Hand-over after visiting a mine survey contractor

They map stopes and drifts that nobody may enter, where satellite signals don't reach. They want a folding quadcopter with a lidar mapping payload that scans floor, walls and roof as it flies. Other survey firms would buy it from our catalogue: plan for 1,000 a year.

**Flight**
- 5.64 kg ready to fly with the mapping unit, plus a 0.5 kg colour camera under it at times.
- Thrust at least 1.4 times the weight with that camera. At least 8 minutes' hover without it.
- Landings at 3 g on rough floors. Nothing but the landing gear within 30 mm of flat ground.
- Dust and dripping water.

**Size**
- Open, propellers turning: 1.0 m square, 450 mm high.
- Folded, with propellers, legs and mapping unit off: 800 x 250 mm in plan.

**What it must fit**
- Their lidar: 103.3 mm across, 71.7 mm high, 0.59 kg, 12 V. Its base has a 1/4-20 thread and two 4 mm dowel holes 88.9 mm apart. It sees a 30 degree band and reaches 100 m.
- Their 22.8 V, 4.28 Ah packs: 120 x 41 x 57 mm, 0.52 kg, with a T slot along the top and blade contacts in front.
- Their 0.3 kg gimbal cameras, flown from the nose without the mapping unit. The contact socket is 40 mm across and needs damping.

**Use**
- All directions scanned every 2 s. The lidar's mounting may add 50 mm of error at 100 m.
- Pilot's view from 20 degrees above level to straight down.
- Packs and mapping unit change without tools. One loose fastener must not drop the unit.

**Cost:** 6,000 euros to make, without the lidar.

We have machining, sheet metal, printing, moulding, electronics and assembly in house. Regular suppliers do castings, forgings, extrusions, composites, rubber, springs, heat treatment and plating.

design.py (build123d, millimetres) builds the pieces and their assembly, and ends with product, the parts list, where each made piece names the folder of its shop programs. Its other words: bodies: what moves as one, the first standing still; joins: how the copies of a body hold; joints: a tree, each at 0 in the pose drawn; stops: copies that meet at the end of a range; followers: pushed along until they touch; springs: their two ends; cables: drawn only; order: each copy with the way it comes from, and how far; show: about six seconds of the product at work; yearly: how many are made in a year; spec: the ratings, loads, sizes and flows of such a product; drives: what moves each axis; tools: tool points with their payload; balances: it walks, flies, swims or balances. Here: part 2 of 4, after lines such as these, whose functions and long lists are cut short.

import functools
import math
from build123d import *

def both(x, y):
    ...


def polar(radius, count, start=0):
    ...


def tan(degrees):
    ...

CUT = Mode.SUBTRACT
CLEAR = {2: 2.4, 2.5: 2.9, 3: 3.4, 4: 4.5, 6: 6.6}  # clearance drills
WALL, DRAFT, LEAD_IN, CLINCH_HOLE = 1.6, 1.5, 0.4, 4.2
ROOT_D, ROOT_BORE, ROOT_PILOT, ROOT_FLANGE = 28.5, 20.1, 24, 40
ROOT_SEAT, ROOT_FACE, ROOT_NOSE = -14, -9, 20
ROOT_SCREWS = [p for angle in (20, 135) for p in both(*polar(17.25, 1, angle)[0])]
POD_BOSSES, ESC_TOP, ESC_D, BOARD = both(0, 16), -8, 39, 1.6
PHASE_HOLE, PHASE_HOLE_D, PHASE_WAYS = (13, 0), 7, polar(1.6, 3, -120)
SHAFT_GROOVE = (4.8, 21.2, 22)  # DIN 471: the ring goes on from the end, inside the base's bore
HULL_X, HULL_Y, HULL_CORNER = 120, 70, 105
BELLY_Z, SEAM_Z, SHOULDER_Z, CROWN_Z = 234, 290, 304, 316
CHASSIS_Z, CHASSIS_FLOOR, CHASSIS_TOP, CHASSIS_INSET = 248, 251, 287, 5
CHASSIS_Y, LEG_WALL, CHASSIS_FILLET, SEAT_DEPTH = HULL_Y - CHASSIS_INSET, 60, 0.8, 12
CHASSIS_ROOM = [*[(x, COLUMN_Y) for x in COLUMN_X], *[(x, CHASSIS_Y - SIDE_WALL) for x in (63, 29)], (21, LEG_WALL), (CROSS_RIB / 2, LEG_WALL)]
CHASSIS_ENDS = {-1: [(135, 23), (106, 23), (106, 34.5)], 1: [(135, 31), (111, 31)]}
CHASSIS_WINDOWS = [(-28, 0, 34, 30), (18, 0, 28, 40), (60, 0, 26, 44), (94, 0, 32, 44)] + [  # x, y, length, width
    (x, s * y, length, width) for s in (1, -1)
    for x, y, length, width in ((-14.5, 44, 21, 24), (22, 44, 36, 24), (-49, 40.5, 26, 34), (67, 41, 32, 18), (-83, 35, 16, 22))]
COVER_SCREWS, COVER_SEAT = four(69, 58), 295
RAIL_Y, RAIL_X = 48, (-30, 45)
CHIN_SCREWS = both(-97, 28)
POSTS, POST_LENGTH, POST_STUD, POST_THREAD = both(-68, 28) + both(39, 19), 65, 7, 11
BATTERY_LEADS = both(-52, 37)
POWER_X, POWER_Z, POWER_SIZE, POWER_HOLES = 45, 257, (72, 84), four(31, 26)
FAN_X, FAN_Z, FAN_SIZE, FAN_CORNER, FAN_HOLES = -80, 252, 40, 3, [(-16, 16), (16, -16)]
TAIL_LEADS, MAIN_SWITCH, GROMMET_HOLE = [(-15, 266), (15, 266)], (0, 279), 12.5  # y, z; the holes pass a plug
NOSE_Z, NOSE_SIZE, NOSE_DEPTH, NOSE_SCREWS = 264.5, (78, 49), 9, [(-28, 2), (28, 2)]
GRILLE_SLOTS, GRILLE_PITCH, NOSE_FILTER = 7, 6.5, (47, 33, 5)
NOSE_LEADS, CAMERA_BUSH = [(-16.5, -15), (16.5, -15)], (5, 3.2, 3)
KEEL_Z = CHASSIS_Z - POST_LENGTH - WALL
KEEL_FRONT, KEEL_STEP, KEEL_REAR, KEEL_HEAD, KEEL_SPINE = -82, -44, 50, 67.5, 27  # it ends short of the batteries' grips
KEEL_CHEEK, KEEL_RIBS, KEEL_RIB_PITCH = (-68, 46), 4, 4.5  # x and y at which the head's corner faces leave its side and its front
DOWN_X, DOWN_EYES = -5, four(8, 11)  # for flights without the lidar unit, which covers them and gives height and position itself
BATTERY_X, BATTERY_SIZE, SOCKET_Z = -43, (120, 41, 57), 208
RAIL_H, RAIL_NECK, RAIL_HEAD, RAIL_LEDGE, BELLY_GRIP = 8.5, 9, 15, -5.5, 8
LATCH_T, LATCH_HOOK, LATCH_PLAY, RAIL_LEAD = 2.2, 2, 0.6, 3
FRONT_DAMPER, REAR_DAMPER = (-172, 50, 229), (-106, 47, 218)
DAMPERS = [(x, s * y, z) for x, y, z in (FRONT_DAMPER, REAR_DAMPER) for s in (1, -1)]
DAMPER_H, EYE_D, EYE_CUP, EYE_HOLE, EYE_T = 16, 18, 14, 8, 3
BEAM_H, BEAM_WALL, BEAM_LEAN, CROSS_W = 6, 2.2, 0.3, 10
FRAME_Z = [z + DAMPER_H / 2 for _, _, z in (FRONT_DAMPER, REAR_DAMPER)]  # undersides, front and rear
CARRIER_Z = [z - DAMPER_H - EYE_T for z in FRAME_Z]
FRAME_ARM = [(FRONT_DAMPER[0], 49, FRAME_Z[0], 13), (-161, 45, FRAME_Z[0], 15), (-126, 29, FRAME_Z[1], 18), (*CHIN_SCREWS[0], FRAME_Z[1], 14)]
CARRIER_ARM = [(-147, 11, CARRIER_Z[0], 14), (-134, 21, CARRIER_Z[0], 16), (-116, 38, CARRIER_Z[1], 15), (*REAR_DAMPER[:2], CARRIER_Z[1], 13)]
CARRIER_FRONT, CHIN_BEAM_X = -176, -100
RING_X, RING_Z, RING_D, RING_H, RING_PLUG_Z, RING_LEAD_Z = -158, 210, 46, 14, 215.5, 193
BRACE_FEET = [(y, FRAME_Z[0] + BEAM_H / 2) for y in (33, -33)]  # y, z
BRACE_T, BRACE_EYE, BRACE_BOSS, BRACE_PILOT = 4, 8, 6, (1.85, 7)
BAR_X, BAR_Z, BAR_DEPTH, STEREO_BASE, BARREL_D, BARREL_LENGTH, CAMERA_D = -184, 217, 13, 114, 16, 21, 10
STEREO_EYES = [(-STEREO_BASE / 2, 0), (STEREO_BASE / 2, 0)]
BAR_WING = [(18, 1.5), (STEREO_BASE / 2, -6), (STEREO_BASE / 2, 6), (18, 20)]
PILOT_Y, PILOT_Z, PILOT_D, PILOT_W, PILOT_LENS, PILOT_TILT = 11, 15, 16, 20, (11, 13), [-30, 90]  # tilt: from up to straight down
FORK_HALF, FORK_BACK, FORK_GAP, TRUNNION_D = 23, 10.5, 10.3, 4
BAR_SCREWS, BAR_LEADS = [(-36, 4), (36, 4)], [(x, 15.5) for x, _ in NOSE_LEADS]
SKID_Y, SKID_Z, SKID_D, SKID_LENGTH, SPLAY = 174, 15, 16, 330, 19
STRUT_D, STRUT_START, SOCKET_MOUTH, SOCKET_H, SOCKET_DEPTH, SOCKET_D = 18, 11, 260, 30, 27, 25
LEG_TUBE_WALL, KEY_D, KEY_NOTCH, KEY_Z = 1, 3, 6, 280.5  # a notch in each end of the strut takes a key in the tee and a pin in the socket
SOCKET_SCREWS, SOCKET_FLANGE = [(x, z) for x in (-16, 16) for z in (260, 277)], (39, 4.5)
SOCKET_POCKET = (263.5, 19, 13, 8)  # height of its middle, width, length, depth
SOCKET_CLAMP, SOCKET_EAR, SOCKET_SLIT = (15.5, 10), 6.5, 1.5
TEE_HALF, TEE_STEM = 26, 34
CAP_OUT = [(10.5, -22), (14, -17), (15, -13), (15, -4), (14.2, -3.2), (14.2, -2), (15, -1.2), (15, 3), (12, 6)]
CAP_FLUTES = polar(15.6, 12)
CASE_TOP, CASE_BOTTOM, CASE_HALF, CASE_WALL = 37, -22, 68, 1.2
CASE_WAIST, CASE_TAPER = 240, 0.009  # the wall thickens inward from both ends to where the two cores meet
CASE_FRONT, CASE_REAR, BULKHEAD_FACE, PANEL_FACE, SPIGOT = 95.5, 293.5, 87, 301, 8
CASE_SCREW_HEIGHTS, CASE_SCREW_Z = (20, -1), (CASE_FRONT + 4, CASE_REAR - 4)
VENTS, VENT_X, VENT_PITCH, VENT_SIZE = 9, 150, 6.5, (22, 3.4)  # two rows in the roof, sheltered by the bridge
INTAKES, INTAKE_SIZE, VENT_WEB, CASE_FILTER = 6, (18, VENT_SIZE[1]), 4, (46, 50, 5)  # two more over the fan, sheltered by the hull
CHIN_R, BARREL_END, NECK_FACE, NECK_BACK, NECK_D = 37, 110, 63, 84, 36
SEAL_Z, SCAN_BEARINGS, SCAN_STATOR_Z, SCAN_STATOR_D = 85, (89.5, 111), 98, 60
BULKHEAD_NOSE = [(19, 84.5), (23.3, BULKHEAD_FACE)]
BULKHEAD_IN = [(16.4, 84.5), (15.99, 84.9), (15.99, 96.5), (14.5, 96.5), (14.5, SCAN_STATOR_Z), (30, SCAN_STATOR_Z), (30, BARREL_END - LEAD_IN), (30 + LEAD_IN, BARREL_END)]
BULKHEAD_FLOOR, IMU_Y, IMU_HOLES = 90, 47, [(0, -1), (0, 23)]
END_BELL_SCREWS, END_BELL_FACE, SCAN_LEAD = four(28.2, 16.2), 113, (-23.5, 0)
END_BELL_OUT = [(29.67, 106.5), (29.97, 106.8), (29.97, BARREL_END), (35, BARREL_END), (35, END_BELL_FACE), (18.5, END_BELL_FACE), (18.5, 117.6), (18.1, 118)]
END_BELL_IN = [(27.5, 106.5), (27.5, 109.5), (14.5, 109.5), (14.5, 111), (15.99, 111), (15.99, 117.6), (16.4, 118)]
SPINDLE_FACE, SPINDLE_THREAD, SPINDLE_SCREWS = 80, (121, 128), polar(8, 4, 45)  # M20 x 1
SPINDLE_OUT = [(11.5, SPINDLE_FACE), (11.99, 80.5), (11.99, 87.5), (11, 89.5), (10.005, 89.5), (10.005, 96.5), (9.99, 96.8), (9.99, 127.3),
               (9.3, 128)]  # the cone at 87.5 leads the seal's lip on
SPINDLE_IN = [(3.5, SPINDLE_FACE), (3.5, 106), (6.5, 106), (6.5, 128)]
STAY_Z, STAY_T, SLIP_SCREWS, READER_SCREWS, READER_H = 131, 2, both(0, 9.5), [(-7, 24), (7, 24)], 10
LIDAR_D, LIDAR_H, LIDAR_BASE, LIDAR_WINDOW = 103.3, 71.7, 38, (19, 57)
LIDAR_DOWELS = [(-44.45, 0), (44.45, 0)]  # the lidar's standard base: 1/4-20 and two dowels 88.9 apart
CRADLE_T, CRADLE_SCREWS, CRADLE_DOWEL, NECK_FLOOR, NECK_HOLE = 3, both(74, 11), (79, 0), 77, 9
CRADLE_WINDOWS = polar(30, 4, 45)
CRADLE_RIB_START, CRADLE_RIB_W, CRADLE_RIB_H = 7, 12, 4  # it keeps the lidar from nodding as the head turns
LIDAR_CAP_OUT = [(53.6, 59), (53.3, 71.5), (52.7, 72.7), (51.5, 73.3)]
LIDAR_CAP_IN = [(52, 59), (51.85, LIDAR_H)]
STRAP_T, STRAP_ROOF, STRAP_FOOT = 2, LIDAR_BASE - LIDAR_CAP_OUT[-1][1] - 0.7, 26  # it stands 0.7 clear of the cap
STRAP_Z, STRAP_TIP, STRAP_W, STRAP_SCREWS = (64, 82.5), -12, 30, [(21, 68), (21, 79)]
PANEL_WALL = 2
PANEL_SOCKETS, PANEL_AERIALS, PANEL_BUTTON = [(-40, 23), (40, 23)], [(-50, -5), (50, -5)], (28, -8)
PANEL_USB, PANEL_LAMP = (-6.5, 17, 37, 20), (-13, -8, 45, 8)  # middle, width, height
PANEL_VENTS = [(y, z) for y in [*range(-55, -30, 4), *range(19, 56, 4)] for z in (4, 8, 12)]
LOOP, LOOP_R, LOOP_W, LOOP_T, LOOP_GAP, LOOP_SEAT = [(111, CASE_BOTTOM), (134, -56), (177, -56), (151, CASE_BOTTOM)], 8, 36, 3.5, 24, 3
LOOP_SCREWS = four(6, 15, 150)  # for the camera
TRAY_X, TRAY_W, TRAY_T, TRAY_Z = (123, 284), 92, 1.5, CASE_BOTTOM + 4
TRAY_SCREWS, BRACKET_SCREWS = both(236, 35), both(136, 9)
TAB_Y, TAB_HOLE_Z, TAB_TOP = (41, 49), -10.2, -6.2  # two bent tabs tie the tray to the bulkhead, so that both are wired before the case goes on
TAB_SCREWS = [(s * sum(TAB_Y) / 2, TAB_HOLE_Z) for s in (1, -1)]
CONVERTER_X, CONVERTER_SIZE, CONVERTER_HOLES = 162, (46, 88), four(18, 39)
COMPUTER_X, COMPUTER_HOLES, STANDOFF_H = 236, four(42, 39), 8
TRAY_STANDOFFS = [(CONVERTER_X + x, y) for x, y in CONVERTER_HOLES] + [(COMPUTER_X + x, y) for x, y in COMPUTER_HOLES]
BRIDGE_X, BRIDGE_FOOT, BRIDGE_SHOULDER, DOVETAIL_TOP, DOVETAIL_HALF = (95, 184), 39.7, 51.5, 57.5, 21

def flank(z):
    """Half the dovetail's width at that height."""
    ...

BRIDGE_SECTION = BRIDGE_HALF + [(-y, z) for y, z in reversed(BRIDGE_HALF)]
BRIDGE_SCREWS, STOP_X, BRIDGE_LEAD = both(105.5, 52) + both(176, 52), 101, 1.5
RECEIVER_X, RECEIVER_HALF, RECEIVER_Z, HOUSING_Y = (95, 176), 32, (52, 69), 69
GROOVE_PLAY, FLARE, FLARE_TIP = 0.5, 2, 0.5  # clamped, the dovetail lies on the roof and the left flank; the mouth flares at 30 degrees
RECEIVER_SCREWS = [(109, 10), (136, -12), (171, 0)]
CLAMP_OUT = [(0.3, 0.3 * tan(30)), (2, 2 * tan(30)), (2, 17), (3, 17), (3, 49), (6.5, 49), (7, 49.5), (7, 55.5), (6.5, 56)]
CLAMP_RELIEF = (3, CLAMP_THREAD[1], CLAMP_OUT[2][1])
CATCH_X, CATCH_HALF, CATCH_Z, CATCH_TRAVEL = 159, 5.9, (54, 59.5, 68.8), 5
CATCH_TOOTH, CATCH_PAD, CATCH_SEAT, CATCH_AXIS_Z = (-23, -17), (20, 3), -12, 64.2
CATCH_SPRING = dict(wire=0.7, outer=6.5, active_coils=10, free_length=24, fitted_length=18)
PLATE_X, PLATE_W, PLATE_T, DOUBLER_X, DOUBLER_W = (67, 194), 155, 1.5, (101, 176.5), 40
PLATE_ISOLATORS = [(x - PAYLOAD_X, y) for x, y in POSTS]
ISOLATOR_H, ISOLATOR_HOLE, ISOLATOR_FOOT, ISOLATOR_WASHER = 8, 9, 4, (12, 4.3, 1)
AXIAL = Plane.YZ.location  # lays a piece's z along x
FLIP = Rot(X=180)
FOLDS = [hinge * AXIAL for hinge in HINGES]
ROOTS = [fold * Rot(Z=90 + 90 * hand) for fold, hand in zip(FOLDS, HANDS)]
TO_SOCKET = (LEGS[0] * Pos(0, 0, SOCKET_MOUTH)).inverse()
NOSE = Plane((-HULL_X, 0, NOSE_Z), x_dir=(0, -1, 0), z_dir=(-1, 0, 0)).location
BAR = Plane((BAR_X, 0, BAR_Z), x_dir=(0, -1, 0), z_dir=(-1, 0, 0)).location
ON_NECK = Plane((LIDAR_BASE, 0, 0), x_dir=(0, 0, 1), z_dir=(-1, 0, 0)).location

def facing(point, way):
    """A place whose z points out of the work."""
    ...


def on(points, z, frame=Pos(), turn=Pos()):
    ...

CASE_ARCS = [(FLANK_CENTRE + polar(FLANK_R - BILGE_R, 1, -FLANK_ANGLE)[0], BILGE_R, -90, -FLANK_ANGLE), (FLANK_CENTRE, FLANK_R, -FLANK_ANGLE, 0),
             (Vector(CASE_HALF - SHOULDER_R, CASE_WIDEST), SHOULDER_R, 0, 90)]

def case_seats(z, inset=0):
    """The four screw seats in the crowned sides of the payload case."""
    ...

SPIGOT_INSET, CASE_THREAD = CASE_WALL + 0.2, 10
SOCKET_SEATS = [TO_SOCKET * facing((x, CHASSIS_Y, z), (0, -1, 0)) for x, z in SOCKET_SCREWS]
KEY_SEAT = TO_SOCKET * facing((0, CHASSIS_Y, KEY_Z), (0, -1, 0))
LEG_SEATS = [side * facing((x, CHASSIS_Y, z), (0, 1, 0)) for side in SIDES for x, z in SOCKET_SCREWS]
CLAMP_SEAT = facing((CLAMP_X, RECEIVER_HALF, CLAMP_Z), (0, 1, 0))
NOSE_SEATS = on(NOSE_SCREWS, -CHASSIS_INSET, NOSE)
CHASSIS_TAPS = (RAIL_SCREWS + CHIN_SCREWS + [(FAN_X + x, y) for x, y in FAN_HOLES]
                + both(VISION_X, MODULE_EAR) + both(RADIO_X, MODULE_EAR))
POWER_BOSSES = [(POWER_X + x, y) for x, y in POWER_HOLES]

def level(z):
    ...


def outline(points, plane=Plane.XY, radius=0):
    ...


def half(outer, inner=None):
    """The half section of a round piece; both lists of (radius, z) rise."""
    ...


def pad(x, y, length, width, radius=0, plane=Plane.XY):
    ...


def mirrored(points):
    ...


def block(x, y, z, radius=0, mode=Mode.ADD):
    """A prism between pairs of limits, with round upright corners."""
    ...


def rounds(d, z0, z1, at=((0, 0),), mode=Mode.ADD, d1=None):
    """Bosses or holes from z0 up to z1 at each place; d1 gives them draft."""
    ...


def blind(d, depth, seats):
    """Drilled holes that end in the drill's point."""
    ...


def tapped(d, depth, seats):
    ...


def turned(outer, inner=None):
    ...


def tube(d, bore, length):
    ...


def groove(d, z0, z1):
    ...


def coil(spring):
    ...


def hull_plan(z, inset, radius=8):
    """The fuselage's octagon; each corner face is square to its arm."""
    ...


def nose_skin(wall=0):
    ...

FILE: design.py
def make_nose_shell():
    with BuildPart() as nose:
        add(nose_skin())
        add(nose_skin(WALL), mode=CUT)
        rounds(6.8, -CHASSIS_INSET, NOSE_DEPTH - 1, NOSE_SCREWS, d1=7.4)
        rounds(3.8, -CHASSIS_INSET, NOSE_DEPTH, NOSE_SCREWS, CUT, d1=CLEAR[3])
        with BuildSketch(level(NOSE_DEPTH)), Locations((0, 5)), GridLocations(GRILLE_PITCH, 0, GRILLE_SLOTS, 1):
            SlotOverall(29, 3.6, rotation=90)
        extrude(amount=-WALL, mode=CUT)
        rounds(CAMERA_BUSH[0], NOSE_DEPTH - WALL, NOSE_DEPTH, NOSE_LEADS, CUT)
    return nose.part


def make_chassis(machined=True):
    """A thin-walled casting that carries the arms, the legs and all that hangs under the fuselage."""
    with BuildPart() as chassis:
        extrude(hull_plan(CHASSIS_Z, CHASSIS_INSET, 3), CHASSIS_TOP - CHASSIS_Z)
        for s, end in CHASSIS_ENDS.items():
            room = mirrored([(s * x, y) for x, y in end + CHASSIS_ROOM])
            with BuildPart(mode=CUT) as hollow:
                extrude(outline(room, level(CHASSIS_FLOOR), 4.2), CHASSIS_TOP - CHASSIS_FLOOR, (0, 0, 1))
                fillet(hollow.edges().group_by(Axis.Z)[0], CHASSIS_FILLET)
        extrude(pad(FAN_X, 0, FAN_SIZE, FAN_SIZE, FAN_CORNER, level(CHASSIS_FLOOR)), FAN_Z - CHASSIS_FLOOR)
        for window in CHASSIS_WINDOWS:
            extrude(pad(*window, 5.5, level(CHASSIS_Z)), CHASSIS_FLOOR - CHASSIS_Z, mode=CUT)
        rounds(36, CHASSIS_Z, FAN_Z, [(FAN_X, 0)], CUT)
        rounds(6.5, CHASSIS_FLOOR, POWER_Z, POWER_BOSSES)
        if machined:
            rounds(3, CHASSIS_Z, POWER_Z, POWER_BOSSES, CUT)
            rounds(3, CHASSIS_Z, FAN_Z, CHASSIS_TAPS, CUT)
            rounds(4, CHASSIS_Z, CHASSIS_FLOOR, POSTS, CUT)
            tapped(3, 9, on(COVER_SCREWS, CHASSIS_TOP))
            rounds(48, ROOT_SEAT, 0, FOLDS, CUT)
            rounds(ROOT_PILOT, ROOT_SEAT - SEAT_DEPTH, ROOT_SEAT, FOLDS, CUT)
            rounds(3, -SEAT_DEPTH, 0, [seat for root in ROOTS for seat in on(ROOT_SCREWS, ROOT_SEAT, root)], CUT)
            rounds(3, -10, 0, NOSE_SEATS, CUT)
            rounds(3, LEG_WALL - CHASSIS_Y, 0, LEG_SEATS, CUT)
    return chassis.part


@functools.cache
def keel_skin(wall=0):
    def plan(z):
        i = wall + (BELLY_Z - z) * tan(DRAFT)
        return outline(mirrored([(KEEL_REAR - i, KEEL_SPINE - i), (KEEL_STEP - i, KEEL_SPINE - i), (KEEL_STEP - i, KEEL_HEAD - i),
                                 (KEEL_CHEEK[0] + i / 2, KEEL_HEAD - i), (KEEL_FRONT + i, KEEL_CHEEK[1] - i / 3)]), level(z), 2.5)
    with BuildPart() as skin:
        loft([plan(KEEL_Z + wall), plan(BELLY_Z)])
        if not wall:
            fillet(skin.edges().group_by(Axis.Z)[0], 1.5)
    return skin.part


def make_keel(machined=True):
    """The battery bay: a head as wide as the hull, which the packs plug into, and a spine that carries the downward sensors."""
    with BuildPart() as keel:
        add(keel_skin())
        for s in (1, -1):
            side, front = Vector(KEEL_CHEEK[0], s * KEEL_HEAD, BELLY_Z), Vector(KEEL_FRONT, s * KEEL_CHEEK[1], BELLY_Z)
            cheek, drop = Plane((side + front) / 2, x_dir=(side - front) * s), BELLY_Z - KEEL_Z - 6
            for k in range(KEEL_RIBS):
                at = (k - (KEEL_RIBS - 1) / 2) * KEEL_RIB_PITCH
                loft([pad(at, 0, 1.9, 2, 0, cheek), pad(at, -drop * tan(DRAFT), 1, 2, 0, cheek.offset(-drop))])
        add(keel_skin(WALL), mode=CUT)
        for _, y in BATTERY_LEADS:
            extrude(outline([(y - 5.1, SOCKET_Z), (y + 5.1, SOCKET_Z), (y + 5.5, BELLY_Z), (y - 5.5, BELLY_Z)], Plane.YZ.offset(KEEL_STEP - 4)), 5, mode=CUT)
        rounds(CLEAR[4], KEEL_Z, KEEL_Z + WALL, POSTS, CUT)
        rounds(12.3, 0, WALL, on(DOWN_EYES, KEEL_Z, Pos(DOWN_X, 0)), CUT)
        if machined:
            rounds(GROMMET_HOLE, KEEL_FRONT, KEEL_FRONT + 6, on([(0, RING_LEAD_Z)], 0, AXIAL), CUT)
    return keel.part


RAIL_FRONT, RAIL_ROOT, LATCH_X = BATTERY_X + 2, RAIL_X[1] + 5, BATTERY_X + BATTERY_SIZE[0] + LATCH_PLAY
LATCH_TIP = LATCH_X + 14
LATCH_RAMP = [(LATCH_X + 1, -RAIL_H - LATCH_HOOK), (LATCH_TIP, RAIL_LEAD - RAIL_H)]


def rail_recesses():
    """Pockets between the screws keep the rail's walls even."""
    start, pitch = RAIL_X[0] + 4.2, (RAIL_X[1] - RAIL_X[0] - 6.8) / 3
    with BuildPart() as recesses:
        for x, length in [(RAIL_FRONT + 2, 4.8)] + [(start + k * pitch, pitch - WALL) for k in range(3)]:
            loft([pad(x + length / 2, 0, length - less, 5.4 - less, 1, level(z)) for z, less in ((-RAIL_H, 0), (-2, 0.3))])
        with Locations(*[(x, 0) for x in RAIL_X]):
            add(turned([(3.36, -RAIL_H), (3.36, -BELLY_GRIP), (1.76, 1.6 - BELLY_GRIP), (CLEAR[3] / 2, 0)]))
    return recesses.part


def make_battery_rail():
    """A T rail under the belly; the springy tongue at its rear latches the battery."""
    front, root, tip, neck = RAIL_FRONT, RAIL_ROOT, LATCH_TIP, RAIL_NECK / 2
    with BuildPart() as tongue:
        side = [(root - 1, -RAIL_H), (LATCH_X, -RAIL_H), (LATCH_X, -RAIL_H - LATCH_HOOK), *LATCH_RAMP,
                (tip, RAIL_LEAD + 1.5 - RAIL_H), (LATCH_X + 6, LATCH_T - RAIL_H), (root - 1, LATCH_T - RAIL_H)]
        extrude(outline(side, Plane.XZ), neck, both=True)
        plan = mirrored([(root - 1, neck - 0.5), (tip - 8, neck - 0.5), (tip, neck - 2.5)])  # the tip is a wedge from below and from both sides
        extrude(outline(plan), 2 * RAIL_H, (0, 0, -1), mode=Mode.INTERSECT)
    with BuildPart() as rail:
        head = [(front, -RAIL_H), (root, -RAIL_H), (root, 1 - RAIL_H), (root - 4 * RAIL_LEAD, RAIL_LEDGE), (front, RAIL_LEDGE)]
        extrude(outline(head, Plane.XZ), RAIL_HEAD / 2, both=True)  # its ramp lifts a battery that comes in low
        block((front, root), (-RAIL_HEAD / 2, RAIL_HEAD / 2), (-RAIL_H, 0), 2.5, Mode.INTERSECT)
        loft([pad((front + root) / 2, 0, root - front - 0.4 - less, RAIL_NECK - less, 1, level(z)) for z, less in ((-RAIL_H, 0), (0, 0.25))])
        add(tongue.part)
        add(rail_recesses(), mode=CUT)
    return rail.part


def flat_board(size, holes):
    with BuildPart() as board:
        extrude(pad(0, 0, *size, 3), BOARD)
        rounds(3.2, 0, BOARD, holes, CUT)
    return board.part


def make_power_board():
    return flat_board(POWER_SIZE, POWER_HOLES)


# ---- Gimbal bracket
def beam(knees, across, wall=0):
    """A drafted beam through (x, y, underside, width); with a wall, the channel in its underside."""
    sections = []
    for x, y, z, width in knees:
        foot, top = width / 2 - wall, BEAM_H - wall
        plane = Plane((x, y, z), x_dir=across, z_dir=Vector(across).cross(Vector(0, 0, 1)))
        sections.append(outline([(-foot, 0), (foot, 0), (foot - BEAM_LEAN, top - 0.8), (foot - 1, top), (1 - foot, top), (BEAM_LEAN - foot, top - 0.8)], plane))
    with BuildPart() as piece:
        loft(sections, ruled=True)
    return piece.part


def arm_beams(knees, wall=0):
    return [beam([(x, s * y, z, width) for x, y, z, width in knees], (0, 1, 0), wall) for s in (1, -1)]


def cross_beam(x, ends, z, wall=0):
    return beam([(x, y, z, CROSS_W) for y in ends], (1, 0, 0), wall)


def shortened(knees, first, last):
    """The same arm, ending at these two x."""
    def knee(a, b, x):
        return [p + (q - p) * (x - a[0]) / (b[0] - a[0]) for p, q in zip(a, b)]
    return [knee(*knees[:2], first), *knees[1:-1], knee(*knees[-2:], last)]


def damper_eyes(undersides):
    eyes = [(x, y, undersides[k // 2]) for k, (x, y, _) in enumerate(DAMPERS)]
    rounds(EYE_D, 0, BEAM_H + 0.5, eyes, d1=EYE_D - 0.4)
    rounds(EYE_CUP, EYE_T, BEAM_H + 0.5, eyes, CUT, d1=EYE_CUP + 0.4)
    rounds(EYE_HOLE, 0, EYE_T, eyes, CUT)


def frame_recesses():
    rooms = arm_beams(shortened(FRAME_ARM, -162.5, -104), BEAM_WALL)
    return rooms + [cross_beam(x, (-y, y), z, BEAM_WALL) for x, y, z in ((FRONT_DAMPER[0], 30, FRAME_Z[0]), (CHIN_BEAM_X, 21, FRAME_Z[1]))]


BRACE_SEATS = [facing((FRONT_DAMPER[0] - CROSS_W / 2, y, z), (-1, 0, 0)) for y, z in BRACE_FEET]


def make_gimbal_frame(drilled=True):
    x, y, _ = FRONT_DAMPER
    with BuildPart() as frame:
        add(arm_beams(FRAME_ARM))
        add(cross_beam(x, (-y, y), FRAME_Z[0]))
        add(cross_beam(CHIN_BEAM_X, (-CHIN_SCREWS[0][1], CHIN_SCREWS[0][1]), FRAME_Z[1]))
        for s in (1, -1):
            add(cross_beam(REAR_DAMPER[0], (s * CHIN_SCREWS[0][1], s * REAR_DAMPER[1]), FRAME_Z[1]))
        for at, _ in BRACE_FEET:  # square seats for the braces and their screws
            extrude(pad(x, at, CROSS_W, 5, 0, level(FRAME_Z[0])), BEAM_H)
        rounds(9, BELLY_Z - BELLY_GRIP, BELLY_Z, CHIN_SCREWS, d1=8.6)
        damper_eyes(FRAME_Z)
        add(frame_recesses(), mode=CUT)
        rounds(CLEAR[3], BELLY_Z - BELLY_GRIP, BELLY_Z, CHIN_SCREWS, CUT, d1=3.7)
        if drilled:
            rounds(2.4, -CROSS_W, 0, BRACE_SEATS, CUT)
    return frame.part


BRACE_TOPS = on(NOSE_SCREWS, NOSE_DEPTH, NOSE)
BRACE_WAYS = [Vector(0, y - top.position.Y, z - top.position.Z) for top, (y, z) in zip(BRACE_TOPS, BRACE_FEET)]
BRACES = [Plane(top.position, x_dir=down, z_dir=(-1, 0, 0)).location for top, down in zip(BRACE_TOPS, BRACE_WAYS)]
BRACE_DROP, BRACE_REACH = BRACE_WAYS[0].length, -HULL_X - NOSE_DEPTH - FRONT_DAMPER[0] - CROSS_W / 2


def make_gimbal_brace(drilled=True):
    """The twin strut from the nose down to the frame's front: x runs down, z forward."""
    web = [(2, 0.5), (10, 1.5), (BRACE_DROP - 3.5, BRACE_REACH - 14), (BRACE_DROP, BRACE_REACH - 8), (BRACE_DROP, BRACE_REACH - 1.5),
           (BRACE_DROP - 11, BRACE_REACH - 9), (3.2, BRACE_BOSS - 0.5), (2, BRACE_BOSS - 0.5)]
    with BuildPart() as brace:
        extrude(outline(web, Plane.XZ), BRACE_T / 2, both=True)
        extrude(outline([(6, 4.5), (8.7, 5), (21, 25), (20, 30.5)], Plane.XZ, 0.8), BRACE_T / 2, both=True, mode=CUT)
        rounds(BRACE_EYE, 0, BRACE_BOSS)
        rounds(5.5, BRACE_REACH - 9, BRACE_REACH, [(BRACE_DROP, 0)])
        if drilled:
            rounds(CLEAR[3], 0, BRACE_BOSS, mode=CUT)
            blind(*BRACE_PILOT, [(BRACE_DROP, 0, BRACE_REACH)])
    return brace.part


def carrier_recesses():
    r, roof = RING_D / 2, RING_Z + RING_H
    room = turned([(r - 2.4, RING_Z), (r - 2.7, roof - 2), (r - 7, roof - 2), (r - 8, roof + 2)])
    return ([Pos(RING_X, 0) * room] + arm_beams(shortened(CARRIER_ARM, -137, -113.5), BEAM_WALL)
            + [cross_beam(CARRIER_FRONT, (s * 19, s * 33), CARRIER_Z[0], BEAM_WALL) for s in (1, -1)])


BAR_GRIP = CARRIER_FRONT + CROSS_W / 2 - BAR_X
BAR_SEATS = on(BAR_SCREWS, -BAR_GRIP, BAR, FLIP)


def make_gimbal_carrier(drilled=True):
    """The damped cross with the empty socket ring of the camera mount; the vision bar is screwed to its front."""
    r, roof = RING_D / 2, RING_Z + RING_H
    ring = turned([(r - 0.3, RING_Z), (r, CARRIER_Z[0]), (r - 0.3, roof + 0.4), (r - 4.5, roof + 0.4), (r - 6, roof + 4)])
    with BuildPart() as carrier:
        add(Pos(RING_X, 0) * ring)
        add(arm_beams(CARRIER_ARM))
        add(cross_beam(CARRIER_FRONT, (3 - FRONT_DAMPER[1], FRONT_DAMPER[1] - 3), CARRIER_Z[0]))
        for y, _ in BAR_SCREWS:
            block((BAR_X + WALL, BAR_X + BAR_GRIP), (y - 2.5, y + 2.5), (CARRIER_Z[0], CARRIER_Z[0] + BEAM_H))
        damper_eyes(CARRIER_Z)
        add(carrier_recesses(), mode=CUT)
        notch = [(-2.5, RING_Z), (2.5, RING_Z), (2.2, CARRIER_Z[0]), (-2.2, CARRIER_Z[0])]  # the socket's lead is laid in here
        extrude(outline(notch, Plane.YZ.offset(RING_X)), r + 1, mode=CUT)
        if drilled:
            rounds(2.4, -BAR_GRIP, 0, BAR_SEATS, CUT)
    return carrier.part


# ---- Vision bar
@functools.cache
def bar_skin(wall=0):
    """Two wings that fall from the pilot camera's fork to a lens barrel at each end."""
    def wings(z):
        inset = (wall + z * tan(DRAFT)) * 1.06
        side = [(x, y + (inset if k < 2 else -inset)) for k, (x, y) in enumerate(BAR_WING)]
        return outline(side + [(-x, y) for x, y in reversed(side)], level(z))

    r, tip = PILOT_D / 2 - wall, PILOT_Z + PILOT_D / 2
    with BuildPart() as fork:
        with BuildSketch(Plane.YZ), Locations((PILOT_Y, PILOT_Z)):
            (y, z), = polar(r, 1, 10)
            Circle(r)
            Polygon((wall - FORK_BACK, -PILOT_Z), (FORK_BACK - wall, -PILOT_Z), (y, z), (-y, z), align=None)
        extrude(amount=FORK_HALF, both=True)
        ends = [(FORK_HALF - wall - z * tan(1), z) for z in (0, tip + 1)]
        extrude(outline(ends + [(-x, z) for x, z in reversed(ends)], Plane.XZ), 3 * PILOT_Y, both=True, mode=Mode.INTERSECT)
    r, end = BARREL_D / 2 - wall, BARREL_LENGTH - wall
    with BuildPart() as skin:
        loft([wings(0), wings(BAR_DEPTH - wall)], ruled=True)
        if not wall:
            fillet(skin.edges().group_by(Axis.Z)[-1], 2)
        add(fork.part)
        with Locations(*STEREO_EYES):
            add(turned([(r, 0), (r - 0.3, end)] if wall else [(r, 0), (r - 0.3, end - 0.8), (r - 1.1, end)]))
    return skin.part


def fork_gap(wall=0):
    """The pilot camera's room, which is open to the back between two rails."""
    def plan(z, height):
        return pad(0, PILOT_Y, 2 * (FORK_GAP + wall + z * tan(1)), height, 0, level(z))

    rails, tip, clear = 5, PILOT_Z + PILOT_D, 3 * FORK_BACK
    with BuildPart() as gap:
        loft([plan(0 if wall else rails, clear), plan(tip, clear)])
        if not wall:
            loft([plan(0, PILOT_D + 0.5), plan(rails, PILOT_D + 0.7)])
    return gap.part


def make_vision_bar():
    with BuildPart() as room:
        add(bar_skin(WALL))
        add(fork_gap(WALL), mode=CUT)
    r = TRUNNION_D / 2 + 0.1
    with BuildPart() as housing:
        add(bar_skin())
        add(room.part, mode=CUT)
        add(fork_gap(), mode=CUT)
        with BuildSketch(Plane.YZ), Locations((PILOT_Y, PILOT_Z)):  # trunnion and motor slide into these bearings from the back
            Circle(r)
            Polygon((-r - 0.3, -PILOT_Z), (r + 0.3, -PILOT_Z), (r, 0), (-r, 0), align=None)
        extrude(amount=FORK_GAP + 2 * WALL, both=True, mode=CUT)
        rounds(4.6, 0, BAR_DEPTH - 1, BAR_SCREWS, d1=5)
        rounds(1.9, 0, 10, BAR_SCREWS, CUT, d1=1.7)
        rounds(CAMERA_D + 0.2, BARREL_LENGTH - WALL, BARREL_LENGTH, STEREO_EYES, CUT, d1=CAMERA_D + 0.1)
    return housing.part


def make_vision_cover():
    """It shuts the bar's back; two fingers locate it and close the pilot camera's bearings."""
    wings = BAR_WING + [(-x, y) for x, y in reversed(BAR_WING)]
    with BuildPart() as cover:
        with BuildSketch():
            Polygon(*wings, align=None)
            add(pad(0, PILOT_Y, 2 * FORK_HALF, 2 * FORK_BACK))
            with Locations(*STEREO_EYES):
                Circle(BARREL_D / 2)
        extrude(amount=-WALL)
        for s in (1, -1):
            loft([pad(s * (FORK_GAP + 1), PILOT_Y, WALL - less / 2, TRUNNION_D + 0.6 - less, 0, level(z))
                  for z, less in ((0, 0), (PILOT_Z - TRUNNION_D / 2 - 0.1, 0.6))])
        with Locations(*STEREO_EYES):  # spigots in the barrels
            add(tube(BARREL_D - 2 * WALL - 0.3, BARREL_D - 2 * WALL - 2.5, 1.5))
        rounds(2.4, -WALL, 0, BAR_SCREWS, CUT)
        rounds(CAMERA_BUSH[0], -WALL, 0, BAR_LEADS, CUT)
    return cover.part

# ---- Legs
def make_leg_socket(machined=True):
    r, (width, thick) = SOCKET_D / 2, SOCKET_FLANGE
    with BuildPart() as socket:
        with BuildSketch() as plan:
            Circle(r)
            Rectangle(SOCKET_D, 27, align=(Align.CENTER, Align.MAX))
            Rectangle(2 * SOCKET_EAR, 20, align=(Align.CENTER, Align.MIN))
            add(pad(0, -18.5, width, 17))
            fillet([v for v in plan.vertices() if 1 < abs(v.Y) < r and abs(v.X) < r + 0.1], 4.5)
            fillet(plan.vertices().group_by(Axis.Y)[-1], 1)
        extrude(amount=SOCKET_H)
        revolve(half([(9.45, 0), (9.05, LEAD_IN), (9.05, SOCKET_DEPTH)]), Axis.Z, mode=CUT)
        if machined:
            foot = Plane(TO_SOCKET * Plane.XZ.offset(-CHASSIS_Y).location)  # the face that lies on the chassis
            middle, *size, depth = SOCKET_POCKET
            split(bisect_by=foot, keep=Keep.BOTTOM)
            for s in (1, -1):
                extrude(pad(s * SOCKET_D, middle, SOCKET_D, 80, 0, foot.offset(-thick)), -SOCKET_D, mode=CUT)
            extrude(pad(0, middle, *size, 3.5, foot), -depth, mode=CUT)
            block((-SOCKET_SLIT / 2, SOCKET_SLIT / 2), (-5, 21), (0, SOCKET_H), mode=CUT)
            rounds(3, -r, 0, on([SOCKET_CLAMP], 0, AXIAL), CUT)
            rounds(CLEAR[3], 0, r, on([SOCKET_CLAMP], 0, AXIAL), CUT)
            rounds(CLEAR[3], -thick, 0, SOCKET_SEATS, CUT)
            rounds(KEY_D - 0.02, -10, 0, [KEY_SEAT], CUT)
    return socket.part


STRUT_LENGTH = SOCKET_MOUTH + SOCKET_DEPTH - STRUT_START


def leg_strut():
    with BuildPart() as strut:
        add(tube(STRUT_D, STRUT_D - 2 * LEG_TUBE_WALL, STRUT_LENGTH))
        for z in (0, STRUT_LENGTH):
            block((-KEY_D / 2 - 0.05, KEY_D / 2 + 0.05), (-STRUT_D, 0), (z - KEY_NOTCH, z + KEY_NOTCH), mode=CUT)
    return strut.part


def tee_cores():
    run = turned([(SKID_D / 2 + 0.08, 0), (SKID_D / 2 + 0.32, TEE_HALF)])
    with BuildPart() as stem:
        revolve(half([(STRUT_D / 2 + 0.08, STRUT_START), (STRUT_D / 2 + 0.3, TEE_STEM)]), Axis.Z)
        block((-KEY_D / 2, KEY_D / 2), (-STRUT_D, 2 - STRUT_D / 2), (STRUT_START, STRUT_START + 2.8), mode=CUT)
    return [AXIAL * run, AXIAL * FLIP * run, stem.part]


def make_tee_fitting():
    with BuildPart() as tee:
        revolve(AXIAL * half([(10.2, -TEE_HALF), (10.8, -13), (10.8, 13), (10.2, TEE_HALF)]), Axis.X)
        revolve(half([(9.5, 0), (11.3, STRUT_START + 2), (11.2, TEE_STEM)]), Axis.Z)
        for core in tee_cores():
            add(core, mode=CUT)
    return tee.part


def cap_room():
    return turned([(SKID_D / 2 + 0.6, CAP_OUT[0][1]), (SKID_D / 2 - 0.05, -20), (SKID_D / 2 - 0.25, 0)])


def make_skid_cap():
    with BuildPart() as cap:
        revolve(half(CAP_OUT), Axis.Z)
        rounds(3.2, CAP_OUT[0][1], CAP_OUT[3][1] - 1.5, CAP_FLUTES, CUT, d1=2.8)
        add(cap_room(), mode=CUT)
    return cap.part


# ---- Payload case
def case_plan(z, inset=0, narrower=0):
    with BuildSketch(level(z)) as plan:
        with BuildLine():
            arcs = [CenterArc(centre - (narrower, 0), r - inset, start, end - start) for centre, r, start, end in CASE_ARCS]
            mirror(about=Plane.YZ)
            for end in (arcs[0] @ 0, arcs[-1] @ 1):
                Line(end, (-end.X, end.Y))
        make_face()
    return plan.sketch


def case_wall(z):
    return CASE_WALL + CASE_TAPER * (z - CASE_FRONT)


def case_room(end):
    with BuildPart() as room:
        loft([case_plan(end, CASE_WALL), case_plan(CASE_WAIST, CASE_WALL + CASE_TAPER * abs(CASE_WAIST - end))], ruled=True)
    return room.part


CASE_NOTCH = (31.5, END_BELL_FACE + 0.3)  # half width and end of the opening for the motor's chin
INSERT_SEATS = ([facing((y, CASE_TOP - case_wall(x), x), (0, -1, 0)) for x, y in BRIDGE_SCREWS]
                + [facing((y, CASE_BOTTOM + case_wall(x), x), (0, 1, 0)) for x, y in BRACKET_SCREWS])
CASE_FLOOR_SEATS = [facing((y, CASE_BOTTOM, x), (0, -1, 0)) for x, y in TRAY_SCREWS]


def make_payload_case(drilled=True):
    """A seamless sleeve with crowned sides and a round bilge."""
    with BuildPart() as case:
        extrude(case_plan(CASE_FRONT), CASE_REAR - CASE_FRONT, (0, 0, 1))
        for end in (CASE_FRONT, CASE_REAR):
            add(case_room(end), mode=CUT)
        for x, count, size in ((VENT_X, VENTS, VENT_SIZE), (COMPUTER_X, INTAKES, INTAKE_SIZE)):
            with BuildSketch(Plane.XZ), Locations((0, x)), GridLocations(size[0] + VENT_WEB, VENT_PITCH, 2, count):
                SlotOverall(*size)
            extrude(amount=-CASE_TOP, mode=CUT)
        extrude(pad(0, CASE_FRONT, 2 * CASE_NOTCH[0], 2 * (CASE_NOTCH[1] - CASE_FRONT), 2.5, Plane.XZ), CHIN_R, mode=CUT)
        rounds(CLINCH_HOLE, -3, 1, INSERT_SEATS, CUT)
        rounds(CLEAR[3], -3, 0, CASE_FLOOR_SEATS, CUT)
        if drilled:
            rounds(CLEAR[2], -3, 0, [seat for z in CASE_SCREW_Z for seat in case_seats(z)], CUT)
    return case.part


def make_bulkhead(machined=True):
    """The case's front end, which is also the scan motor's housing."""
    spigot_end = CASE_FRONT + SPIGOT
    with BuildSketch() as barrel:
        Circle(CHIN_R)
        with Locations((0, CASE_TOP - SPIGOT_INSET)):
            Rectangle(2 * CHIN_R, 5, align=(Align.CENTER, Align.MIN), mode=CUT)
    with BuildPart() as bulkhead:
        for z0, z1, plan in ((BULKHEAD_FACE, CASE_FRONT, case_plan(0)), (CASE_FRONT, spigot_end, case_plan(0, SPIGOT_INSET))):
            with BuildSketch(level(z0)) as step:
                add(plan)
                if z0 == CASE_FRONT:  # room for the inserts in the case's roof
                    add(pad(0, CASE_TOP, 2 * CASE_HALF, 8), mode=CUT)
                add(barrel.sketch)
                if z0 == CASE_FRONT:  # reliefs let the case's floor pass the chin
                    with Locations((-34.5, -20.5), (34.5, -20.5)):
                        Circle(4.5, mode=CUT)
                else:
                    fillet([v for v in step.vertices() if abs(v.Y - CASE_BOTTOM) < 0.1 and abs(v.X) < CHIN_R], 4.5)
            extrude(amount=z1 - z0)
        rounds(70, spigot_end, BARREL_END)
        revolve(half(BULKHEAD_NOSE), Axis.Z)
        revolve(half(BULKHEAD_IN), Axis.Z, mode=CUT)
        revolve(half([(29, BULKHEAD_FLOOR), (29, SCAN_STATOR_Z)], [(18.5, BULKHEAD_FLOOR), (18.5, SCAN_STATOR_Z)]), Axis.Z, mode=CUT)
        for s in (1, -1):  # pockets
            extrude(outline([(s * y, h) for y, h in ((34, -7), (53.5, -7), (61.5, 31.5), (17, 31.5), (36.5, 17), (34, 8))], level(BULKHEAD_FLOOR), 4.5), 20, mode=CUT)
        tapped(2.5, 6, on(END_BELL_SCREWS, BARREL_END) + on(TAB_SCREWS, spigot_end))
        rounds(2, BULKHEAD_FACE, BULKHEAD_FLOOR, on(IMU_HOLES, 0, Pos(IMU_Y, 0)), CUT)
        if machined:
            tapped(2, CASE_THREAD, case_seats(CASE_SCREW_Z[0], SPIGOT_INSET))
    return bulkhead.part


def make_end_bell():
    with BuildPart() as bell:
        revolve(half(END_BELL_OUT, END_BELL_IN), Axis.Z)
        rounds(CLEAR[2.5], BARREL_END, END_BELL_FACE, END_BELL_SCREWS, CUT)
        rounds(PHASE_HOLE_D, END_BELL_IN[1][1], END_BELL_FACE, [SCAN_LEAD], CUT)
        rounds(2, END_BELL_IN[1][1], END_BELL_FACE, READER_SCREWS, CUT)
    return bell.part


SPINDLE_RELIEF = (18.4, SPINDLE_THREAD[0] - 2, SPINDLE_THREAD[0])


def make_spindle():
    with BuildPart() as spindle:
        revolve(half(SPINDLE_OUT, SPINDLE_IN), Axis.Z)
        groove(*SPINDLE_RELIEF)
        tapped(3, 6, on(SPINDLE_SCREWS, SPINDLE_FACE, turn=FLIP))
    return spindle.part


STAY_POSTS = [END_BELL_SCREWS[0], END_BELL_SCREWS[2]]


def make_slip_ring_stay():
    with BuildPart() as stay:
        extrude(outline([(-11, -14), (11, -14), (33.5, 12), (33.5, 21), (-33.5, 21), (-33.5, 12)], radius=3), STAY_T)
        rounds(13, 0, STAY_T, mode=CUT)
        rounds(CLEAR[2.5], 0, STAY_T, STAY_POSTS, CUT)
        rounds(2, 0, STAY_T, SLIP_SCREWS, CUT)
    return stay.part


NECK_SEATS = on(CRADLE_SCREWS, 0, ON_NECK, FLIP)
NECK_DOWEL = on([CRADLE_DOWEL], 0, ON_NECK, FLIP)
STRAP_SEATS = [facing((x, s * NECK_D / 2, z), (0, s, 0)) for s in (1, -1) for x, z in STRAP_SCREWS]


def make_lidar_neck(machined=True):
    with BuildPart() as neck:
        with BuildSketch(level(NECK_FACE)):
            Circle(NECK_D / 2)
            Rectangle(LIDAR_BASE, NECK_D, align=(Align.MIN, Align.CENTER))
        extrude(amount=NECK_BACK - NECK_FACE)
        rounds(31, NECK_FACE, NECK_FLOOR, mode=CUT)
        block((0, 35), (-7, 7), (NECK_FACE, NECK_FACE + 10), 3.5, CUT)  # cable way
        rounds(NECK_HOLE, NECK_FLOOR, SPINDLE_FACE, mode=CUT)
        revolve(half([(12, SPINDLE_FACE), (12, NECK_BACK - LEAD_IN), (12 + LEAD_IN, NECK_BACK)]), Axis.Z, mode=CUT)
        rounds(CLEAR[3], NECK_FLOOR, SPINDLE_FACE, SPINDLE_SCREWS, CUT)
        if machined:
            tapped(4, 10, NECK_SEATS)
            tapped(3, 6, STRAP_SEATS)
            blind(3.05, 6, NECK_DOWEL)
    return neck.part


def make_lidar_strap():
    """It straddles the neck and reaches over the lidar's cap, to hold the lidar if its one screw lets go."""
    side, end = NECK_D / 2, STRAP_Z[1] - 4
    with BuildPart() as strap:
        block((STRAP_ROOF - STRAP_T, STRAP_FOOT + 10), (-side - STRAP_T, side + STRAP_T), STRAP_Z, 2 * STRAP_T)
        block((STRAP_ROOF, STRAP_FOOT + 20), (-side, side), STRAP_Z, STRAP_T, CUT)
        block((STRAP_FOOT, STRAP_FOOT + 20), (-NECK_D, NECK_D), STRAP_Z, mode=CUT)
        extrude(pad(0, (STRAP_TIP + end) / 2, STRAP_W, end - STRAP_TIP, 6, Plane.YZ.offset(STRAP_ROOF - STRAP_T)), STRAP_T)
        rounds(CLEAR[3], 0, STRAP_T, STRAP_SEATS, CUT)
    return strap.part


def make_lidar_cradle():
    with BuildPart() as cradle:
        with BuildSketch() as plan:
            Circle(LIDAR_D / 2)
            Rectangle(NECK_BACK, NECK_D, align=(Align.MIN, Align.CENTER))
            fillet([v for v in plan.vertices() if 0 < v.X < LIDAR_D / 2 and abs(v.Y) > 1], 8)
        extrude(amount=CRADLE_T)
        block((CRADLE_RIB_START, NECK_BACK), (-CRADLE_RIB_W / 2, CRADLE_RIB_W / 2), (-CRADLE_RIB_H, 0))
        rounds(30, 0, CRADLE_T, CRADLE_WINDOWS, CUT)
        rounds(6.8, 0, CRADLE_T, mode=CUT)
        rounds(3.98, -CRADLE_RIB_H, CRADLE_T, LIDAR_DOWELS, CUT)
        rounds(2.98, -CRADLE_RIB_H, CRADLE_T, [CRADLE_DOWEL], CUT)
        rounds(CLEAR[4], 0, CRADLE_T, CRADLE_SCREWS, CUT)
    return cradle.part


def make_lidar_cap():
    with BuildPart() as cap:
        revolve(half(LIDAR_CAP_OUT), Axis.Z)
        revolve(half(LIDAR_CAP_IN), Axis.Z, mode=CUT)
    return cap.part


PANEL_THREADS = [(9, 0.5, PANEL_SOCKETS), (6.35, 0.706, PANEL_AERIALS), (12, 0.75, [PANEL_BUTTON])]  # the aerials' are 1/4-36 SMA


def make_rear_panel(machined=True):
    inside = PANEL_FACE - PANEL_WALL
    with BuildPart() as panel:
        extrude(case_plan(CASE_REAR), PANEL_FACE - CASE_REAR, (0, 0, 1))
        extrude(case_plan(CASE_REAR, SPIGOT_INSET), SPIGOT, (0, 0, -1))
        extrude(case_plan(inside, 3, 3), 20, (0, 0, -1), mode=CUT)
        for window in (PANEL_USB, PANEL_LAMP):
            extrude(pad(*window, 2.5, level(inside)), PANEL_WALL, mode=CUT)
        rounds(2, inside, PANEL_FACE, PANEL_VENTS, CUT)
        for d, _, places in PANEL_THREADS:
            rounds(d, inside, PANEL_FACE, places, CUT)
        if machined:
            tapped(2, CASE_THREAD, case_seats(CASE_SCREW_Z[1], SPIGOT_INSET))
    return panel.part


TAB_FACE, TAB_BEND = CASE_FRONT + SPIGOT, 2 * TRAY_T  # the bend's outer radius


def tray_plan(front):
    """The tray's floor, with the two prongs as far as front."""
    (x0, x1), (inner, outer) = TRAY_X, TAB_Y
    with BuildSketch() as plan:
        Polygon(*mirrored([(x0, inner), (front, inner), (front, outer), (x0 + 8, outer), (x0 + 14, TRAY_W / 2), (x1, TRAY_W / 2)]), align=None)
        fillet([v for v in plan.vertices() if v.X > front + 1], 3)
        for x, length in ((CONVERTER_X, 48), (COMPUTER_X - 12, 60)):
            add(pad(x, 0, length, 58, 6), mode=CUT)
        with Locations(*TRAY_STANDOFFS, *TRAY_SCREWS):
            Circle(CLINCH_HOLE / 2, mode=CUT)
    return plan.sketch


def make_tray():
    with BuildPart() as tray:
        extrude(tray_plan(TAB_FACE + TAB_BEND), TRAY_T, (0, 0, 1))
        for y, z in TAB_SCREWS:
            strip = pad(TAB_FACE + TRAY_T / 2, y, TRAY_T, TAB_Y[1] - TAB_Y[0], 0, level(TAB_BEND))
            extrude(strip, TAB_TOP - TRAY_Z - TAB_BEND)
            revolve(strip, Axis((TAB_FACE + TAB_BEND, 0, TAB_BEND), (0, -1, 0)), 90)
            rounds(CLEAR[2.5], TAB_FACE, TAB_FACE + TRAY_T, on([(y, z - TRAY_Z)], 0, AXIAL), CUT)
    return tray.part


def make_converter_board():
    return flat_board(CONVERTER_SIZE, CONVERTER_HOLES)


def loop_window():
    """It parts the bracket into two hoops, and lets the driver reach the screws."""
    start, end, top = LOOP[0][0], LOOP[2][0], CASE_BOTTOM - LOOP_SEAT
    with BuildPart() as window:
        loft([pad((start + end) / 2, 0, end - start + more, LOOP_GAP + more, 2, level(z)) for z, more in ((LOOP[1][1] - 30, 1.3), (top, 0))])
        rounds(CLEAR[3], top, CASE_BOTTOM, BRACKET_SCREWS)
    return window.part


def make_camera_bracket(drilled=True):
    """The empty cradle for a colour camera under the case: a raked loop with round corners."""
    def hoop(y, inset):
        with BuildSketch(Plane.XZ.offset(y)) as section:
            add(outline(LOOP, radius=LOOP_R))
            if inset:
                offset(amount=-inset)
        return section.sketch

    side, lean = LOOP_W / 2, 0.16
    with BuildPart() as bracket:
        loft([hoop(-side, lean), hoop(0, 0), hoop(side, lean)], ruled=True)
        loft([hoop(-side, LOOP_T + lean), hoop(0, LOOP_T + 2 * lean), hoop(side, LOOP_T + lean)], ruled=True, mode=CUT)
        add(loop_window(), mode=CUT)
        if drilled:
            rounds(CLEAR[2], 0, LOOP_T + 1, on(LOOP_SCREWS, LOOP[1][1]), CUT)
    return bracket.part


# ---- Quick release
def bridge_cuts():
    """Each cut in plan, with its floor: the side windows, the catch's notch, and the ramps that find the mouth and lift the catch."""
    x0, x1 = BRIDGE_X
    windows = [(outline([(x0 + 25, s * 30), (x1 - 25, s * 30), (x1 - 16, s * 46), (x1 - 16, s * 70), (x0 + 16, s * 70), (x0 + 16, s * 46)], radius=3.5),
                CASE_TOP - 0.5) for s in (1, -1)]
    notch = pad(CATCH_X, CATCH_TOOTH[1] - 5, 8.2, 10, 2.2)
    ramps = [(outline([(x1 - 13, s * 23), (x1 + 6, s * 13.5), (x1 + 6, s * 29), (x1 - 13, s * 29)], radius=2.2), BRIDGE_SHOULDER) for s in (1, -1)]
    return windows + [(notch, CATCH_Z[0] - 0.3)] + ramps


def make_dovetail_bridge():
    x0, x1 = BRIDGE_X
    with BuildPart() as bridge:
        extrude(outline(BRIDGE_SECTION, Plane.YZ.offset(x0)), x1 - x0)
        for cut, floor in bridge_cuts():
            extrude(Pos(0, 0, floor) * cut, DOVETAIL_TOP - floor, (0, 0, 1), mode=CUT)
        lead = [(x1, DOVETAIL_TOP - BRIDGE_LEAD), (x1, DOVETAIL_TOP), (x1 - BRIDGE_LEAD / tan(30), DOVETAIL_TOP)]
        extrude(outline(lead, Plane.XZ), DOVETAIL_HALF, both=True, mode=CUT)
        rounds(CLEAR[3], CASE_TOP, BRIDGE_FOOT, BRIDGE_SCREWS, CUT)
        rounds(3, CASE_TOP, DOVETAIL_TOP, [(STOP_X, 0)], CUT)
    return bridge.part


def groove_section(inset=0, undercut=True):
    """The receiver's groove as (y, z); without its undercut it is a plain channel."""
    low, high = RECEIVER_Z[0] - inset, DOVETAIL_TOP - inset
    below, above = (flank(z if undercut else low) - inset / math.cos(math.radians(30)) for z in (low, high))
    return [(-below, low), (below + GROOVE_PLAY, low), (above + GROOVE_PLAY, high), (-above, high)]


def mouth_flare():
    (x0, _), (z0, _), depth = RECEIVER_X, RECEIVER_Z, FLARE / tan(30)
    sections = []
    for x, reach in ((x0, FLARE + FLARE_TIP), (x0 + depth, FLARE_TIP)):
        with BuildSketch(Plane.YZ.offset(x)) as section:
            Polygon(*groove_section(FLARE_TIP), align=None)
            offset(amount=reach)
        sections.append(section.sketch)
    with BuildPart() as flare:
        loft(sections, ruled=True)
        extrude(outline([(x0, z0), (x0 + depth, z0), (x0, z0 + FLARE)], Plane.XZ), RECEIVER_HALF, both=True)
    return flare.part


HOUSING_HOLLOW = ((CATCH_X - 7, CATCH_X + 7), (RECEIVER_HALF, HOUSING_Y - 2))


def make_dovetail_receiver(machined=True):
    (x0, x1), (z0, z1), floor, side = RECEIVER_X, RECEIVER_Z, CATCH_Z[1], RECEIVER_HALF
    with BuildPart() as receiver:
        extrude(outline([(x0, -side), (x1, -side), (x1, side), (CATCH_X + 9, side), (CATCH_X + 9, HOUSING_Y), (CATCH_X - 9, HOUSING_Y),
                         (CATCH_X - 9, side), (x0, side)], level(z0), 3.2), z1 - z0)
        extrude(outline(groove_section(undercut=machined), Plane.YZ.offset(x0)), x1 - x0, mode=CUT)
        block((x0 - 8, STOP_X + 2.75), (-3.5, 3.5), (DOVETAIL_TOP, DOVETAIL_TOP + 3.3), 3.2, CUT)  # the stop screw's head ends here
        for x, y in (((100, 130.5), (-30, -5.5)), ((114.5, 151), (-4, 30)), ((141.5, 151), (-30, -5.5)), ((100, 113), (15.5, 30)),
                     ((167, 174.5), (-30, -5.5)), ((167, 174.5), (5.5, 30))):  # lightening
            block(x, y, (floor, z1), 3.5, CUT)
        for x, s in (((103, 127.5), -1), ((118, 124), 1), ((132, 148), 1)):
            block(x, (s * 24, s * 30), (CATCH_Z[0] - 0.5, floor), 2.5, CUT)
        block(*HOUSING_HOLLOW, (z0, DOVETAIL_TOP), 5.5, CUT)
        block((CATCH_X - CATCH_HALF - 0.1, CATCH_X + CATCH_HALF + 0.1), (CATCH_SEAT - CATCH_SPRING["fitted_length"], HOUSING_Y + 3), (floor, z1), 2.2, CUT)
        block((CATCH_X - 4.2, CATCH_X + 4.2), (CATCH_TOOTH[0] - CATCH_TRAVEL - 1, CATCH_TOOTH[1] + 1), (CATCH_Z[0] - 0.5, floor), 2.2, CUT)
        rounds(6, DOVETAIL_TOP, z1, RECEIVER_SCREWS, CUT)
        if machined:
            add(mouth_flare(), mode=CUT)
            rounds(4, -14, 0, [CLAMP_SEAT], CUT)
    return receiver.part


CATCH_END = facing((CATCH_X, CATCH_TOOTH[0], CATCH_AXIS_Z), (0, -1, 0))
CATCH_BORE = (CATCH_SPRING["outer"] + 0.5, CATCH_SEAT - CATCH_TOOTH[0] - 0.15)
CATCH_HOLLOW = ((CATCH_X - 4.4, CATCH_X + 4.4), (CATCH_SEAT + 5, HOUSING_Y - 2), (CATCH_Z[1] + 1.5, CATCH_Z[2]))  # lightening


def make_catch(drilled=True):
    """A sprung cross bolt: its tooth drops into the dovetail's notch, and a thumb on its pad pushes it out."""
    (tooth, floor, top), (width, thick), neck = CATCH_Z, CATCH_PAD, HOUSING_Y + CATCH_TRAVEL
    with BuildPart() as catch:
        block((CATCH_X - CATCH_HALF, CATCH_X + CATCH_HALF), (CATCH_TOOTH[0], neck + 1), (floor + 0.05, top), 1)
        block((CATCH_X - width / 2, CATCH_X + width / 2), (neck, neck + thick), (tooth, top), 1)
        rounds(4.4, tooth, top, [(CATCH_X + s * (CATCH_HALF + 0.3), neck - 1.9) for s in (1, -1)], CUT)  # corner reliefs
        block((CATCH_X - 4, CATCH_X + 4), CATCH_TOOTH, (tooth, floor + 0.05), 2.4)
        block(*CATCH_HOLLOW, 3.5, CUT)
        if drilled:
            blind(*CATCH_BORE, [CATCH_END])
    return catch.part


def make_clamp_screw():
    """Its cone bears on the dovetail's flank, and wedges that against the roof and the other flank."""
    with BuildPart() as piece:
        revolve(half(CLAMP_OUT), Axis.Z)
        d, start, end = CLAMP_RELIEF
        revolve(half([(2.5, start), (2.5, end)], [(d / 2, start), (d / 2, end)]), Axis.Z, mode=CUT)
    return piece.part


def make_catch_spring():
    return coil(CATCH_SPRING)


def make_mount_plate():
    with BuildPart() as plate:
        block(PLATE_X, (-PLATE_W / 2, PLATE_W / 2), (0, PLATE_T), 10)
        with BuildSketch(), Locations(*both(sum(PLATE_X) / 2, 56)), GridLocations(18, 18, 6, 2):
            Circle(6)
        extrude(amount=PLATE_T, mode=CUT)
        rounds(ISOLATOR_HOLE, 0, PLATE_T, PLATE_ISOLATORS, CUT)
        rounds(CLEAR[6], 0, PLATE_T, RECEIVER_SCREWS, CUT)
    return plate.part


def make_doubler():
    with BuildPart() as doubler:
        block(DOUBLER_X, (-DOUBLER_W / 2, DOUBLER_W / 2), (0, PLATE_T), 5)
        rounds(CLEAR[6], 0, PLATE_T, RECEIVER_SCREWS, CUT)
    return doubler.part


# ---- Standard parts
HEADS = {"ISO4762": {2: (3.8, 2), 2.5: (4.5, 2.5), 3: (5.5, 3)}, "ISO7380": {3: (5.7, 1.65), 4: (7.6, 2.2), 6: (10.5, 3.3), 6.35: (11.1, 3.4)},
         "ISO7045": {2: (4, 1.6)}, "ISO10642": {3: (6.72, 1.86)}, "TAPPING": {2.2: (4.2, 1.8)}}


@functools.cache
def screw(name):
    kind, size = name.split()
    d, length = map(float, size.lstrip("M").split("x"))
    across, high = HEADS[kind][d]
    r = across / 2
    head = {"ISO4762": [(d / 2, 0), (r, 0), (r, high)], "ISO10642": [(d / 2, -high), (r, 0)]}.get(
        kind, [(d / 2, 0), (r, 0), (r, 0.2 * high), (0.8 * r, 0.65 * high), (0.45 * r, high)])
    with BuildPart() as piece:
        revolve(half([(d / 2, -length), *head]), Axis.Z)
        with BuildSketch(level(head[-1][1])):
            RegularPolygon(0.36 * d, 6)
        extrude(amount=-0.55 * high, mode=CUT)
    return piece.part


def bearing(bore, split, outside, width):
    """Inner and outer ring; the shields go with the outer one."""
    r, land = split / 2 + 0.05, outside / 2 - (split - bore) / 2
    recess = [(land, 0), (land, 0.3), (r, 0.3), (r, width - 0.3), (land, width - 0.3), (land, width)]
    return tube(split, bore, width), turned([(outside / 2, 0), (outside / 2, width)], recess)


def e_clip(bore, outside, thickness):
    with BuildPart() as clip:
        add(tube(outside, bore, thickness))
        block((0, outside), (-0.4 * bore, 0.4 * bore), (0, thickness), mode=CUT)
    return clip.part


def circlip():
    with BuildPart() as clip:
        rounds(6.4, 0, 0.6, [(-0.3, 0)])
        rounds(2.4, 0, 0.6, both(3.2, 1.5))
        rounds(1, 0, 0.6, both(3.2, 1.5), CUT)
        rounds(SHAFT_GROOVE[0], 0, 0.6, mode=CUT)
        block((0, 5), (-0.4, 0.4), (0, 0.6), mode=CUT)
    return clip.part


def nut(d, flats, height):
    with BuildPart() as piece:
        with BuildSketch():
            RegularPolygon(flats / 2, 6, major_radius=False)
            Circle(d / 2, mode=CUT)
        extrude(amount=height)
    return piece.part


def hex_post(d, flats, length, stud, tapped_depth=7):
    with BuildPart() as post:
        with BuildSketch():
            RegularPolygon(flats / 2, 6, major_radius=False)
        extrude(amount=length)
        rounds(d, -stud, 0)
        rounds(d, length - tapped_depth, length, mode=CUT)
    return post.part


# ---- Bought units
def wound_stator(bore, outside, height, overhang, inward=False):
    """Twelve wound teeth on a yoke."""
    r0, r1 = bore / 2, outside / 2
    with BuildPart() as stator:
        add(tube(outside, outside - 6, height) if inward else tube(bore + 4, bore, height))
        with Locations((0, 0, height / 2)), PolarLocations((r0 + r1) / 2 + (-1 if inward else 0.7), 12):
            Box(r1 - r0 - 2.5, 2.4, height)
            Box(r1 - r0 - 4.5, 5.4, height + 2 * overhang)
        shoe = [(r0 + 1, r0), (r1, r1 - 1)][not inward]
        for k in range(12):
            revolve(Rot(Z=30 * k - 12) * half(*[[(r, 0), (r, height)] for r in shoe]), Axis.Z, 24)
    return stator.part


def magnet_ring():
    with BuildPart() as ring:
        add(tube(41.45, 39, 17))
        for k in range(14):
            revolve(Rot(Z=k * 360 / 14) * half([(19.6, 1), (19.6, 16)], [(17.8, 1), (17.8, 16)]), Axis.Z, 21)
    return ring.part
